**Hand-over after the visit to the protein group**

They want a single-use, non-sterile centrifugal ultrafiltration unit for concentrating or desalting protein samples, sold as ordinary lab ware at about 2,000,000 a year.

**In use**
- Takes 15 mL of sample in a swinging bucket and 12 mL in a 25 degree fixed-angle rotor.
- Cut-off 30 kDa, low protein binding, and at least 6.5 cm² of membrane, on which their spin times are based.
- In a swinging bucket it must stop by itself with 150 to 250 µL left, however long it spins.
- The concentrate is drawn off with a slim 200 µL tip: 2 mm across over its last 10 mm, 5 mm across at 35 mm up.
- They read concentrate from 250 to 1,500 µL and filtrate from 5 to 15 mL, within 5%.
- The filtrate is often kept, closed, in the vessel it was caught in, without buying another closure.
- Gloved hands open it. If the closure screws, two turns at most.

**Rotor and rack**
- Holes for 50 mL conical tubes: 30.2 to 31 mm across, 90 mm deep, 36 mm apart. The seat is a cone 15.5 mm high, from 27.5 mm across down to a 5 mm flat.
- The rotors reach 4,000 × g at the tube's tip, at 200 mm radius.
- Closed length at most 135 mm; empty mass at most 35 g.

**Environment**
4 to 40 °C, water and buffers, and a rinse with 70% ethanol. No adhesive or metal may touch the sample.

**Price**
Factory cost at most €1.40, packed.

**Our side**
We are a lab-plastics firm with a clean room, toolroom, moulding presses, welding, pad printing and packing. Outside we can call on film and sheet converters, rubber and silicone moulders, blow moulders, extruders, machinists, metal pressers and membrane casters.

The designer's answer:

## What 4,000 × g does to 15 mL

At 4,000 × g each gram weighs 39.2 N. I take that along the whole unit, although a 200 mm rotor gives it only at the tip and a little over half at the sample.

- Sample part, full: about 28.5 g, so 1,120 N.
- Whole unit, full: 28 + 15 = 43 g, so 1,690 N.
- Liquid 32 mm deep over the reservoir's floor: 1.25 MPa. About 47 mm deep at the middle of the membranes, taken as 50: 2 MPa. About 61 mm at their lower end: 2.4 MPa.

The pressure on the membranes' supports governs the design.

## Finding 6.5 cm² inside a 30.2 mm hole

| Layout | Result |
|---|---|
| One flat membrane across the reservoir | 22.9 mm bore gives 4.1 cm²; retained protein settles on it |
| One upright membrane, 14.2 mm wide | 6.5 cm² needs 46 mm of height, 19 mm more than the pair below: about 140 mm closed with the same reservoir, over the limit |
| **Two upright membranes facing each other** | 2 × 14.2 × 26.8 = 7.6 cm² in 121 mm |

The pair forms a wedge-shaped slot under a round reservoir. Each membrane leans 3 degrees, so protein slides down it and the moulding core can draw. At 12 degrees the wedge's cheeks would reach 13.4 mm from the axis, where the tube's bore radius is 13.1 mm. The slot is 3.5 mm wide at the drains, 6.3 mm at the top of the open area and about 3 mm at its floor, so the slim tip reaches to within about 0.2 mm of the floor, where the rounded edges stop it.

## Stopping before it runs dry

The membranes' open area and the drains end 7.3 mm above the insert's foot. Below that is a closed pocket: about 65 mm² of face × 3.3 mm mean gap, less 14 µL for rounded edges, is 200 µL. Flow ends when the level reaches the drains, with no valve.

## Hanging the insert above its filtrate

An insert standing on the tube's floor would put its drains in the filtrate. I hang it by a flange on the tube's rim instead. Its foot is 46 mm above the tip, and 15 mL of filtrate reaches about 40.5 mm, which leaves 5.5 mm clear. The insert therefore doesn't disturb the filtrate scale.

The flange bears on about 82 mm² of rim: 1,120 / 82 = 14 MPa. The tube's 1.3 mm wall has 107 mm² at its smallest section, just above the cone: 1,690 / 107 = 16 MPa, about half of polypropylene's yield. A 2.5 mm wall would add about 9 g and break the 35 g limit.

Displaced air leaves by a notch under the flange and enters the reservoir by a groove in the flange's top. The groove runs half round, so some of it stays above a tilted sample whichever way the tube is turned.

## Holding the membranes against 2 MPa

Each membrane is heat sealed to a plate on a 0.7 mm land. Behind it, 17 grooves 0.4 mm wide leave 0.4 mm lands to carry it. They lead to a gutter and three drains.

Pressure pushes each plate outward with 2 × 15.6 × 29.9 = 930 N. As a strip spanning 14.4 mm, with 0.3 mm lost to grooves, a 4 mm plate sees 23 MPa, and 27 MPa at its lower end. A 3 mm plate would see 43 MPa, and clear ABS yields at about 42.

| Fixing the plates | Verdict |
|---|---|
| Adhesive | Ruled out: it would touch the sample |
| Clamped frames with gaskets | More pieces and assembly for each unit, against €1.40 |
| **Body moulded round the plates** | Seals and holds in one shot |

The body closes round a 2 mm tongue on the plate's edge and forms a lip behind it. Shear at the tongue's root is 930 / (78 × 2) = 6 MPa. The cost aim also makes the two plates identical, so one mould serves both sides.

## One cap for two heights

With the insert in, the cap's liner presses on the flange, 4 mm above the rim. With the insert out, the cap screws 4 mm further and the liner seals on the rim itself. Both ways the 1 mm liner is squeezed by 0.3 mm, and in the lower position the thread still has 0.35 mm to go.

A single-start thread of 1.75 mm pitch would need three turns for the 5.25 mm engaged. Three starts need one turn, or about 1.8 with the insert out.

## Pieces, materials and processes

| Piece | Material | Process | What it asks of the shape |
|---|---|---|---|
| Tube | Medical PP | Injection moulding, gate at tip, split jaws | Even wall, about 0.6° of taper |
| Insert body | Clear ABS | Injection moulding round both plates, two slides | Plates flush with core and slides; vents open to the mould |
| Underdrain, 2 | Clear ABS, to fuse with the body | Injection moulding | Solid, even thickness; tapered drains |
| Cap | HDPE | Injection moulding, unscrewing core | Liner pocket no wider than the thread's crests |
| Liner | Closed-cell polyethylene foam | Die cutting | Plain disc |
| Membrane, 2 | Regenerated cellulose on porous polyethylene, 30 kDa | Bought, 15.6 × 29.9 × 0.15 mm | Flat edge for sealing |

At 2,000,000 a year, moulds for four shapes pay off. The scales are shallow grooves formed by the moulds, so nothing is printed.

## Order of assembly

1. Heat seal a membrane to each plate.
2. Set both plates on the core, membranes inward, and mould the body round them.
3. Leak test the insert with air.
4. Drop it into the tube.
5. Snap the liner into the cap.
6. Screw the cap on to a set torque and pack.

## Check against the brief

| Target | Verdict |
|---|---|
| 15 mL, swinging bucket | Met: holds about 17 mL; 15 mL stands about 4 mm below the air groove |
| 12 mL at 25° | To be tested; I estimate 14.7 mL |
| 30 kDa, low binding | Membrane bought to this; binding to be tested |
| 6.5 cm² | Met: 7.6 |
| 150 to 250 µL left | Met by geometry: 200 |
| Slim tip reaches the concentrate | Met, to within about 0.2 mm of the floor: slot about 3 mm there, 4 mm at 10 mm up |
| Scales within 5% | Not shown: tick heights are within 0.1 mm, under 3% at 250 µL, but for a flat surface; the meniscus in the 3.6 mm slot has to be worked out and the ticks set to suit; moulded parts to be tested |
| Filtrate kept closed | Met by geometry: same cap, 0.3 mm squeeze; leak test to come |
| Two turns | Met: 1, or 1.8 with the insert out |
| Gloved opening | To be tested; I estimate 0.3 N m |
| Holes and seat | Met: 29.7 mm at the neck, and wider parts stay above the 90 mm hole |
| 36 mm pitch | Open: cap 34.9 mm, 1.1 mm apart with tubes upright, but two that lean toward each other can touch, even in 30.2 mm holes; the cap must be narrower, unless the group allows touching |
| 135 mm, 35 g | Met: 121 mm, 28 g |
| 4,000 × g | Stresses worked above stay under 30 MPa; local peaks to be tested |
| 4 to 40 °C, 70% ethanol | To be tested, above all on stressed ABS |
| No adhesive or metal on the sample | Met: only plastics and cellulose, joined by heat seal, overmoulding and a snap fit |
| €1.40 | Not costed; served by the overmoulded seal and the single plate mould |

**Weak spots that stay open**
- I estimate local peaks of 26 MPa under the flange and 23 MPa at the slot's corners in a 200 mm rotor. If the full 4,000 × g acted everywhere they would be 46 and 42 MPa, at or past yield. The peaks have to be worked out for ABS at 40 °C before release, and the radii there enlarged if they come too near yield.
- With the insert in, the unit is vented and filtrate can weep out if it is tipped. It has to stay upright; I have yet to ask the group whether that suits them.
- At a fixed angle the filtrate's surface tilts 65 degrees and climbs about 54 mm across the bore, so it reaches the insert. The final volume there has to be tested.

design.py (build123d, millimetres) builds the pieces and their assembly, and ends with product, the parts list, where each made piece names the folder of its shop programs. Its other words: bodies: what moves as one, the first standing still; joins: how the copies of a body hold; joints: a tree, each at 0 in the pose drawn; after: joints that move first; holds_by: the pair that keeps a setting, or hand, or load; lifts_off: kept on by its weight, or free to be pulled out; stops: copies that meet at the end of a range; order: each copy with the way it comes from, and how far; show: about six seconds of the product at work; stands: false if it is held, hung or bolted down; comes_out: pulls right out; tube: a soft hose that may be pinched shut; yearly: how many are made in a year; spec: the ratings, loads, sizes and flows of such a product; turn: leaves its place by turning.

FILE: design.py
"""Centrifugal ultrafiltration unit, 15 mL: a two-membrane filter insert in a capped conical tube."""
from math import asin, cos, degrees, radians, sin, tan

from build123d import *

LENGTH = 121
ROOT_R = 0.3  # inside corners

TIP_D, CONE_D, CONE_H, TUBE_D, NECK_D, NECK_Z, STEP_H = 5, 27.5, 15.5, 29.3, 29.7, 104, 0.8
BORE_D, RIM_D, TUBE_WALL = 26.9, 29.5, 1.3
# The thread runs out just under the cap, which goes on down past it to seal on the rim once the insert is out
THREAD_D, THREAD_Z = 31.5, 106.3
PITCH, STARTS, THREAD_DEPTH = 1.75, 3, 0.6

# Cap and liner
CAP_H, CAP_D, CAP_TOP_D, CAP_EDGE, BAND_D, BAND_H = 13.5, 34.5, 34.2, 2, 34.9, 1
RIBS, FLUTE_R, FLUTE_DEPTH = 78, 0.5, 0.25
CAP_ROOF, CAP_MOUTH_D, CAP_LEAD = 1.3, 32.7, 0.8
LINER_T, SQUEEZE = 1, 0.3
BEAD_D, BEAD_H = 29.7, 0.8  # the ring that keeps the liner in

# Insert body, heights from its foot
INSERT_H, BOWL_D, SHOULDER_Z, SHOULDER_SLOPE, VALLEY_R = 73, 26.5, 33, 20, 5
FLANGE_T, COVE_W, COVE_H, LEAD_IN = 4, 0.5, 1, 0.5  # the flange, and the elliptic cove that leads its load into the wall
BOWL_WALL, FLOOR, FLOOR_R, WEDGE_WALL, SLOT_R, DRAFT = 1.8, 2.6, 2, 2.4, 1.2, 0.6
WEDGE_D, KNEE_D, KNEE_Z, KNEE_R, FOOT_D, FOOT_R, BLEND_R = 23.6, 23, 7, 4, 10, 12, 1
CHEEK_W, CHEEK_DROP, CHEEK_H, CHEEK_R, CHEEK_TOP_R, BEVEL = 15.6, 3.8, 30.8, 5, 2.5, 50  # the flat of each broad face
LEAN, GAP = 3, 3.5  # each membrane's lean, and their gap at the dead stop
DEAD_STOP = 7.3  # 200 uL stay below the drains
VENT_W, VENT_DEPTH, NOTCH_R, NOTCH_DEPTH = 1, 0.9, 4, 0.4  # the air's way past the flange

# Membrane and underdrain plate, heights from the dead stop
OPEN_W, OPEN_H = 14.2, 26.8  # 3.8 cm2 a side
PLATE_DROP, PLATE_R, PLATE_TOP_R = 2.4, 4.4, 2
PLATE_T = 4  # even and unribbed; it spans the slot under 2 MPa, and a thinner one overloads the slot's corners
SEAL, MEMBRANE_T = 0.7, 0.15  # heat-sealed land
TONGUE_W, TONGUE_T, PLATE_DRAFT = 1.2, 2, 2  # the plate's rim, round which the body is moulded
GROOVES, GROOVE_PITCH, GROOVE_W, GROOVE_DEPTH = 17, 0.8, 0.4, 0.3
DRAINS, DRAIN_PITCH, DRAIN_D, OUTLET_D = 3, 3.2, 0.6, 1.2

# Scales: a pair of ticks at each volume, in uL
TUBE_MARKS, TUBE_TICK_FROM, TUBE_TICK_TO = (5000, 7500, 10000, 15000), 14, 33
INSERT_MARKS = (250, 500, 1000, 1500)
TICK_W, TICK_DEPTH = 0.4, 0.15

CAP_Z = LENGTH - CAP_H
LINER_Z = LENGTH - CAP_ROOF - LINER_T
INSERT_Z = LINER_Z + SQUEEZE - INSERT_H
FLANGE_Z = INSERT_H - FLANGE_T
MOUTH_R = BOWL_D / 2 - BOWL_WALL
VENT_R = (MOUTH_R + LEAD_IN + RIM_D / 2) / 2
WEDGE_TOP = SHOULDER_Z + 7
RIM_Z = INSERT_Z + FLANGE_Z
LEAD = STARTS * PITCH
THREAD_TOP = CAP_Z + CAP_LEAD + LEAD
LINER_D = THREAD_D - 2 * THREAD_DEPTH  # also its pocket, whose core passes the thread's crests as it unscrews
PLATE_W, PLATE_H = OPEN_W + 2 * SEAL, PLATE_DROP + OPEN_H + SEAL
BACK = MEMBRANE_T + PLATE_T
# The plane of a membrane's skin, its normal pointing into the sample
PANEL = Plane((GAP / 2, 0, DEAD_STOP), x_dir=(0, -1, 0), z_dir=(-cos(radians(LEAN)), 0, sin(radians(LEAN))))
PANELS = [Plane(Rot(Z=turn) * PANEL.location) for turn in (0, 180)]
STANDING = (Align.CENTER, Align.CENTER, Align.MIN)


def level(room, microlitres):
    """The height to which that volume fills a room."""
    low, high = 0, room.bounding_box().max.Z
    while high - low > 0.02:
        z = (low + high) / 2
        low, high = (z, high) if room.split(Plane.XY.offset(z), Keep.BOTTOM).volume < microlitres else (low, z)
    return round(z, 1)


def tick_pair(r, z, start, end):
    """Two V grooves round a wall of radius r, between these angles to each side of the front."""
    with BuildPart() as ticks:
        for angle in (start, -end):
            with BuildSketch(Plane.XZ.rotated((0, 0, angle - 90))):
                Polygon((r - TICK_DEPTH, z), (r + TICK_DEPTH, z - TICK_W), (r + TICK_DEPTH, z + TICK_W), align=None)
            revolve(axis=Axis.Z, revolution_arc=end - start)
    return ticks.part


def tube_room():
    """The tube's inside, which takes the filtrate."""
    with BuildPart() as room:
        with BuildSketch(Plane.XZ) as outline:
            Polygon((0, TUBE_WALL), (TIP_D / 2 - TUBE_WALL / 2, TUBE_WALL), (CONE_D / 2 - TUBE_WALL, CONE_H + TUBE_WALL / 3),
                    (BORE_D / 2, RIM_Z - COVE_H), (BOWL_D / 2 + COVE_W, RIM_Z), (0, RIM_Z), align=None)
            fillet([v for v in outline.vertices() if v.X > 0 and v.Y < NECK_Z], TUBE_WALL / 2)
        revolve(axis=Axis.Z)
    return room.part


def make_tube():
    room, neck, rim, crest = tube_room(), NECK_D / 2, RIM_D / 2, THREAD_D / 2
    flank = (crest - neck) * tan(radians(30))
    with BuildPart() as tube:
        with BuildSketch(Plane.XZ) as outline:
            Polygon((0, 0), (TIP_D / 2, 0), (CONE_D / 2, CONE_H), (TUBE_D / 2, NECK_Z - STEP_H), (neck, NECK_Z),
                    (neck, THREAD_Z - flank), (crest, THREAD_Z), (crest, THREAD_TOP), (rim, THREAD_TOP + flank),
                    (rim, RIM_Z), (0, RIM_Z), align=None)
            fillet([v for v in outline.vertices() if v.X > 0 and v.Y <= CONE_H], TUBE_WALL)
            fillet([v for v in outline.vertices() if NECK_Z < v.Y < RIM_Z and v.X <= neck], ROOT_R)
        revolve(axis=Axis.Z)
        add(room, mode=Mode.SUBTRACT)
        for volume in TUBE_MARKS:
            z = level(room, volume)
            r = (CONE_D + (TUBE_D - CONE_D) * (z - CONE_H) / (NECK_Z - CONE_H)) / 2
            add(tick_pair(r, z, TUBE_TICK_FROM, TUBE_TICK_TO), mode=Mode.SUBTRACT)
    return tube.part


def make_cap():
    bead = LINER_Z - CAP_Z
    with BuildPart() as cap:
        with BuildSketch(Plane.XZ) as outline:
            Polygon((CAP_MOUTH_D / 2, 0), (BAND_D / 2, 0), (BAND_D / 2 - 0.05, BAND_H), (CAP_D / 2, BAND_H),
                    (CAP_TOP_D / 2, CAP_H), (0, CAP_H), (0, CAP_H - CAP_ROOF), (LINER_D / 2, CAP_H - CAP_ROOF),
                    (LINER_D / 2, bead), (BEAD_D / 2, bead - BEAD_H / 4), (THREAD_D / 2, bead - BEAD_H),
                    (THREAD_D / 2, CAP_LEAD), align=None)
            fillet(outline.vertices().group_by(Axis.Y)[-1].sort_by(Axis.X)[-1], CAP_EDGE)
            fillet(outline.vertices().sort_by_distance((LINER_D / 2, CAP_H - CAP_ROOF))[0], ROOT_R)
        revolve(axis=Axis.Z)
        # The flutes between the grip ribs run out in the rounded edge
        with Locations((0, 0, BAND_H)), PolarLocations(CAP_D / 2 + FLUTE_R - FLUTE_DEPTH, RIBS):
            Cone(FLUTE_R, FLUTE_R + (CAP_D - CAP_TOP_D) / 2, CAP_H - BAND_H, align=STANDING, mode=Mode.SUBTRACT)
    return cap.part


def make_liner():
    with BuildPart() as liner:
        Cylinder(LINER_D / 2, LINER_T, align=STANDING)
    return liner.part


def bowl(wall, floor):
    """The round reservoir on its V floor, less these walls."""
    r, vee = BOWL_D / 2 - wall, SHOULDER_Z + floor
    rise = vee + BOWL_D * tan(radians(SHOULDER_SLOPE))
    with BuildPart() as form:
        Cone(r - INSERT_H * tan(radians(DRAFT)), r, INSERT_H, align=STANDING)
        with BuildSketch(Plane.XZ) as valley:
            Polygon((0, vee), (BOWL_D, rise), (BOWL_D, INSERT_H), (-BOWL_D, INSERT_H), (-BOWL_D, rise), align=None)
            fillet(valley.vertices().sort_by(Axis.Y)[0], VALLEY_R - floor)
        extrude(amount=BOWL_D, both=True, mode=Mode.INTERSECT)
    return form.part


def spindle(wall, floor):
    """The round body that gives the wedge its narrow faces and its foot, less these walls."""
    foot, knee = (FOOT_D / 2 - wall / 2, floor), (KNEE_D / 2 - wall, KNEE_Z + floor / 4)
    with BuildPart() as form:
        with BuildSketch(Plane.XZ) as outline:
            with BuildLine():
                Polyline(knee, (WEDGE_D / 2 - wall, WEDGE_TOP), (0, WEDGE_TOP), (0, floor), foot)
                RadiusArc(foot, knee, wall - FOOT_R)
            make_face()
            fillet([outline.vertices().sort_by_distance(corner)[0] for corner in (knee, foot)], KNEE_R - wall)
        revolve(axis=Axis.Z)
    return form.part


def tablet(width, height, drop, low_r, top_r):
    """An outline on a broad face, reaching so far below the dead stop; its lower corners follow the foot."""
    with BuildSketch() as face:
        with Locations((0, -drop)):
            Rectangle(width, height, align=(Align.CENTER, Align.MIN))
        fillet(face.vertices().group_by(Axis.Y)[0], low_r)
        fillet(face.vertices().group_by(Axis.Y)[-1], top_r)
    return face.sketch


def sample_room():
    """The insert's inside: 15 mL and headspace above the slot between the membranes, with a lead-in at the mouth."""
    reservoir = bowl(BOWL_WALL, FLOOR)
    with BuildPart() as room:
        add(spindle(WEDGE_WALL, FLOOR))
        for panel in PANELS:
            split(bisect_by=panel)
        left, *_, right = room.faces().sort_by(Axis.X)
        fillet((left.edges() + right.edges()).filter_by_position(Axis.Z, 0, WEDGE_TOP - 1), SLOT_R)
        add(reservoir.fillet(FLOOR_R, reservoir.edges().filter_by(GeomType.ELLIPSE)))
        fillet(room.edges(Select.NEW), BLEND_R)
        with Locations((0, 0, INSERT_H - 2 * LEAD_IN)):
            Cone(MOUTH_R - LEAD_IN, MOUTH_R + LEAD_IN, 2 * LEAD_IN, align=STANDING)
    return room.part


def insert_blank():
    """The insert's outside: the wedge with its bevelled cheeks, blended into the reservoir, and the flange."""
    slope = tan(radians(DRAFT))
    wall = BOWL_D / 2 - (FLANGE_T + COVE_H) * slope
    with BuildPart() as form:
        add(spindle(0, 0))
        for panel in PANELS:
            with BuildSketch(panel.offset(-BACK)):
                add(tablet(CHEEK_W, CHEEK_H, CHEEK_DROP, CHEEK_R, CHEEK_TOP_R))
            extrude(amount=WEDGE_D, taper=-BEVEL, mode=Mode.INTERSECT)
        add(bowl(0, 0))
        fillet(form.edges(Select.NEW), BLEND_R)
        with BuildSketch(Plane.XZ):
            with BuildLine():
                cove = EllipticalCenterArc((wall + COVE_W, FLANGE_Z - COVE_H), COVE_W, COVE_H, 90, arc_size=90)
                Polyline(cove @ 1, (0, FLANGE_Z - COVE_H), (0, INSERT_H), (RIM_D / 2, INSERT_H),
                         (RIM_D / 2 - FLANGE_T * slope, FLANGE_Z), cove @ 0)
            make_face()
        revolve(axis=Axis.Z)
    return form.part


def channel(width, depth):
    """The section of a groove with drafted sides, hanging from its mouth."""
    with BuildSketch() as section:
        Trapezoid(width, depth, 75, rotation=180, align=(Align.CENTER, Align.MIN))
    return section.sketch


def air_notch():
    """A scallop under the flange, by which displaced air leaves the tube."""
    with BuildPart() as notch:
        with BuildSketch(Plane.XZ.offset(BOWL_D / 2)):
            with Locations((0, FLANGE_Z + NOTCH_DEPTH - NOTCH_R)):
                Circle(NOTCH_R)
        extrude(amount=FLANGE_T)
        fillet(notch.edges().filter_by(GeomType.CIRCLE), COVE_W)
    return notch.part


def air_groove():
    """The air's way on into the reservoir, under the liner. It goes half round the flange, so that
    some of it lies above the sample however the unit is turned in a fixed-angle rotor."""
    section = channel(VENT_W, VENT_DEPTH)
    with BuildPart() as groove:
        with BuildSketch(Plane.YZ):
            with Locations((VENT_R, INSERT_H)):
                add(section)
        revolve(axis=Axis.Z, revolution_arc=180)
        for start in (VENT_R + VENT_W / 2, VENT_W / 2 - VENT_R):  # open inward at the back, and outward at the front
            with BuildSketch(Plane.XZ.offset(-start)):
                with Locations((0, INSERT_H)):
                    add(section)
            extrude(amount=FLANGE_T)
    return groove.part


def scale_ticks(room):
    """Ticks on the wedge's front, from each side of the slot out over the edge."""
    with BuildPart() as ticks:
        for volume in INSERT_MARKS:
            z = level(room, volume)
            r = (KNEE_D + (WEDGE_D - KNEE_D) * (z - KNEE_Z) / (WEDGE_TOP - KNEE_Z)) / 2
            slot = GAP / 2 + (z - DEAD_STOP) * tan(radians(LEAN))
            add(tick_pair(r, z, degrees(asin(slot / r)), 45))
    return ticks.part


def make_insert_body():
    room = sample_room()
    with BuildPart() as body:
        add(insert_blank())
        add([room, air_notch(), air_groove(), scale_ticks(room)], mode=Mode.SUBTRACT)
        # It is moulded round the plates: flush with the membranes, and with a lip behind each tongue
        with Locations(*PANELS):
            add([plate_blank(), make_membrane()], mode=Mode.SUBTRACT)
    return body.part


def plate_blank():
    """The tongue that carries the membrane's seal, and the back that lies flush with the wedge's cheek."""
    outline = tablet(PLATE_W, PLATE_H, PLATE_DROP, PLATE_R, PLATE_TOP_R)
    with BuildPart() as plate:
        with BuildSketch(Plane.XY.offset(-MEMBRANE_T)):
            add(outline)
        extrude(amount=-TONGUE_T, taper=-PLATE_DRAFT)
        with BuildSketch(Plane.XY.offset(-MEMBRANE_T - TONGUE_T)):
            add(outline)
            offset(amount=-TONGUE_W)
        extrude(amount=TONGUE_T - PLATE_T, taper=PLATE_DRAFT)
        fillet(plate.faces().filter_by(Plane.XY).sort_by(Axis.Z)[1].inner_wires()[0].edges(), ROOT_R)
    return plate.part


def drains():
    """Holes from the gutter to the plate's back; their lower edge is the dead stop."""
    with BuildPart() as holes:
        with Locations((0, DRAIN_D / 2, -BACK)), GridLocations(DRAIN_PITCH, 0, DRAINS, 1):
            Cone(OUTLET_D / 2, DRAIN_D / 2, BACK - MEMBRANE_T, align=STANDING)
    return holes.part


def make_underdrain():
    groove = channel(GROOVE_W, GROOVE_DEPTH)
    with BuildPart() as plate:
        add(plate_blank())
        # Filtrate runs down the grooves, along the gutter and out of the drains; all are narrow, to carry the membrane
        with BuildSketch(Plane.XZ.offset(-DRAIN_D / 2)):
            with Locations((0, -MEMBRANE_T)), GridLocations(GROOVE_PITCH, 0, GROOVES, 1):
                add(groove)
        extrude(amount=DRAIN_D - OPEN_H, mode=Mode.SUBTRACT)
        with BuildSketch(Plane.YZ):
            with Locations((DRAIN_D / 2, -MEMBRANE_T)):
                add(groove)
        extrude(amount=GROOVES * GROOVE_PITCH / 2 - GROOVE_W / 2, both=True, mode=Mode.SUBTRACT)
        add(drains(), mode=Mode.SUBTRACT)
    return plate.part


def make_membrane():
    with BuildPart() as membrane:
        with BuildSketch():
            add(tablet(PLATE_W, PLATE_H, PLATE_DROP, PLATE_R, PLATE_TOP_R))
        extrude(amount=-MEMBRANE_T)
    return membrane.part


if __name__ == "__main__":
    underdrain, membrane, hung = make_underdrain(), make_membrane(), Pos(Z=INSERT_Z)
    assembly = Compound(children=[
        Location() * make_tube(),  # Tube-1
        hung * make_insert_body(),  # Insert body-1
        *[hung * panel.location * underdrain for panel in PANELS],  # Underdrain
        *[hung * panel.location * membrane for panel in PANELS],  # Membrane
        Pos(Z=LINER_Z) * make_liner(),  # Liner-1
        Pos(Z=CAP_Z) * make_cap(),  # Cap-1
    ])

THREAD = {"d": THREAD_D, "pitch": PITCH, "starts": STARTS}  # a round closure thread, listed by its major diameter
TUBE_THREAD = {**THREAD, "male": True, "from": [0, 0, THREAD_TOP], "to": [0, 0, THREAD_Z]}
CAP_THREAD = {**THREAD, "male": False, "from": [0, 0, CAP_LEAD], "to": [0, 0, LINER_Z - CAP_Z - BEAD_H]}
LIFT, UP, PLATE_MPA = 75, [0, 0, 1], 2
CAP_FREE = 360  # the thread lets go after one turn
CAP_AWAY = 360 * (LIFT + 9) / LEAD
SEATED = 360 * SQUEEZE / LEAD  # the turn that squeezes the liner
DRAIN = PANEL.from_local_coords((0, DRAIN_D / 2, -BACK / 2)) + (0, 0, INSERT_Z)
CAP_GRIP = {"joint": "cap", "grip": "Cap-1", "at": [CAP_D / 2, 0, CAP_Z + CAP_H / 2], "hold": "Tube-1",
            "by": [["Liner-1", "Insert body-1"], ["Cap-1", "Tube-1"]], "source": "worked, for an assumed 0.4 MPa in the liner"}
INSERT_GRIP = {"joint": "insert.slide", "grip": "Insert body-1", "at": [RIM_D / 2, 0, RIM_Z + FLANGE_T - LEAD_IN], "hold": "Tube-1",
               "by": [], "source": "worked"}
ROTOR_GRIP = {"mate": "tube 50 hole", "grip": "Cap-1", "at": CAP_GRIP["at"], "source": "weight worked, wedging estimated"}
TUBE_GRIP = {"grip": "Tube-1", "at": [TUBE_D / 2, 0, NECK_Z], "source": "estimated"}

product = {
    "name": "Centrifugal ultrafiltration unit, 15 mL",
    "yearly": 2000000,
    "pieces": {
        "Tube": {"folder": "tube", "material": "PP medical", "finish": "clear", "threads": [TUBE_THREAD]},
        "Cap": {"folder": "cap", "material": "HDPE", "finish": "#dc0a78 plastic", "threads": [CAP_THREAD]},
        "Liner": {"folder": "liner", "material": "foam", "finish": "white plastic"},  # closed-cell polyethylene
        "Insert body": {"folder": "insert_body", "material": "ABS", "finish": "clear"},
        "Underdrain": {"folder": "underdrain", "material": "ABS", "finish": "clear"},
        "Membrane": {"bought": f"ultrafiltration membrane 30 kDa, regenerated cellulose on polyethylene, {PLATE_W:g} x {PLATE_H:g} x {MEMBRANE_T}",
                     "finish": "white plastic", "grams": 0.04}},
    "bodies": {"tube": ["Tube-1"], "cap": ["Cap-1", "Liner-1"],
               "insert": ["Insert body-1", "Underdrain-1", "Underdrain-2", "Membrane-1", "Membrane-2"]},
    "joins": [["Liner-1", "Cap-1", "snap"],  # behind the bead
              # A heat seal round the edge only: the plate melts into the membrane's porous backing
              *[[f"Membrane-{n}", f"Underdrain-{n}", "weld"] for n in (1, 2)],
              *[["Insert body-1", f"{piece}-{n}", "overmould"] for piece in ("Underdrain", "Membrane") for n in (1, 2)]],
    "joints": [
        {"name": "cap", "type": "screw", "on": "tube", "moves": "cap", "at": [0, 0, RIM_Z], "axis": UP, "pitch": LEAD,
         "range": [0, CAP_AWAY], "comes_out": True, "holds_by": ["Liner-1", "Insert body-1"]},
        {"name": "insert", "type": "turn-slide", "on": "tube", "moves": "insert", "at": [0, 0, RIM_Z], "axis": UP,
         "range": {"slide": [0, LIFT], "turn": [-180, 180]}, "comes_out": True, "lifts_off": True, "after": {"cap": CAP_AWAY}}],
    "stops": [{"joint": "insert.slide", "at": 0, "between": ["Insert body-1", "Tube-1"]},
              {"joint": "cap", "at": 0, "between": ["Liner-1", "Insert body-1"]}],
    "order": [
        {"put": ["Tube-1"]},
        {"group": "insert", "steps": [  # both panels are set on the core, and the body is moulded round them
            *[step for n, panel in enumerate(PANELS, 1) for step in (
                {"group": f"panel {n}", "steps": [{"put": [f"Underdrain-{n}"]},
                                                  {"put": [f"Membrane-{n}"], "from": list(panel.z_dir), "travel": 5}]},
                {"put": [f"@panel {n}"], "from": list(-panel.z_dir), "travel": 15})],
            {"put": ["Insert body-1"], "from": UP, "travel": 40}]},
        {"put": ["@insert"], "from": UP, "travel": LIFT},
        {"group": "cap", "steps": [{"put": ["Cap-1"]}, {"put": ["Liner-1"], "from": [0, 0, -1], "travel": 15}]},
        {"put": ["@cap"], "from": UP, "travel": 15}],
    "show": [{"move": {"cap": CAP_FREE}, "seconds": 1}, {"move": {"cap": CAP_AWAY}, "seconds": 0.8},
             {"move": {"insert.slide": LIFT}, "seconds": 1.4}, {"move": {"insert.slide": 0}, "seconds": 1.2},
             {"move": {"cap": CAP_FREE}, "seconds": 0.8}, {"move": {"cap": 0}, "seconds": 1}],
    "stands": False,  # it is held in a rack or rotor
    "spec": {
        "size": [BAND_D, BAND_D, LENGTH], "grams": 28, "mates": [["Tube-1", "tube 50"]],
        "wetted": ["Insert body-1", "Membrane-1", "Membrane-2", "Underdrain-1", "Underdrain-2", "Tube-1", "Liner-1"],
        "meets": ["water", "ethanol"], "range_c": [4, 40], "rcf": 4000,
        # The full insert's weight, 32 mm of liquid on the reservoir's floor and 50 mm at the plates. All are spread loads, taken
        # with 4000 g throughout; a rotor gives that at the tube's tip only, and about 0.6 of it at the insert
        "loads": [{"on": "Insert body-1", "newtons": 1120, "way": [0, 0, -1]}, {"in": "Insert body-1", "bar": 12.5},
                  *[{"on": f"Underdrain-{n}", "newtons": PLATE_MPA * PLATE_W * PLATE_H, "way": list(-panel.z_dir)}
                    for n, panel in enumerate(PANELS, 1)]],
        "flows": [{"of": "water", "bar": 0, "in": list(DRAIN), "out": [0, 0, CONE_H]},
                  {"of": "air", "bar": 0, "in": [0, 0, INSERT_Z - 2], "out": [0, 0, INSERT_Z + INSERT_H - 2]}],
        "acts": [
            {"act": "screw cap open", **CAP_GRIP, "from": 0, "to": CAP_FREE,
             "curve": [[0, 300], [SEATED / 2, 140], [SEATED, 15], [CAP_FREE, 10]]},
            {"act": "fill by pipette", "mate": "serological pipette", "from": 0, "to": 20, **TUBE_GRIP, "by": [], "curve": [[0, 0], [20, 0]]},
            {"act": "screw cap close", **CAP_GRIP, "from": CAP_FREE, "to": 0,
             "curve": [[CAP_FREE, 10], [SEATED, 15], [SEATED / 2, 250], [0, 550]]},
            {"act": "tube into hole", **ROTOR_GRIP, "from": 90, "to": 0, "by": [], "curve": [[90, -0.4], [0, -0.4]]},
            {"act": "tube from hole", **ROTOR_GRIP, "from": 0, "to": 90, "by": ["cone wedged in its seat"], "curve": [[0, 2], [1, 0.4], [90, 0.4]]},
            {"act": "draw off the concentrate", "mate": "tip 200", "from": 0, "to": INSERT_H - FLOOR, **TUBE_GRIP, "by": ["tip on the floor"],
             "curve": [[0, 0], [INSERT_H - FLOOR - 0.5, 0], [INSERT_H - FLOOR, 0.5]]},
            {"act": "lift insert out", **INSERT_GRIP, "from": 0, "to": LIFT, "curve": [[0, 0.13], [LIFT, 0.13]]},
            {"act": "lower insert in", **INSERT_GRIP, "from": LIFT, "to": 0, "curve": [[LIFT, -0.13], [0, -0.13]]}]},
}
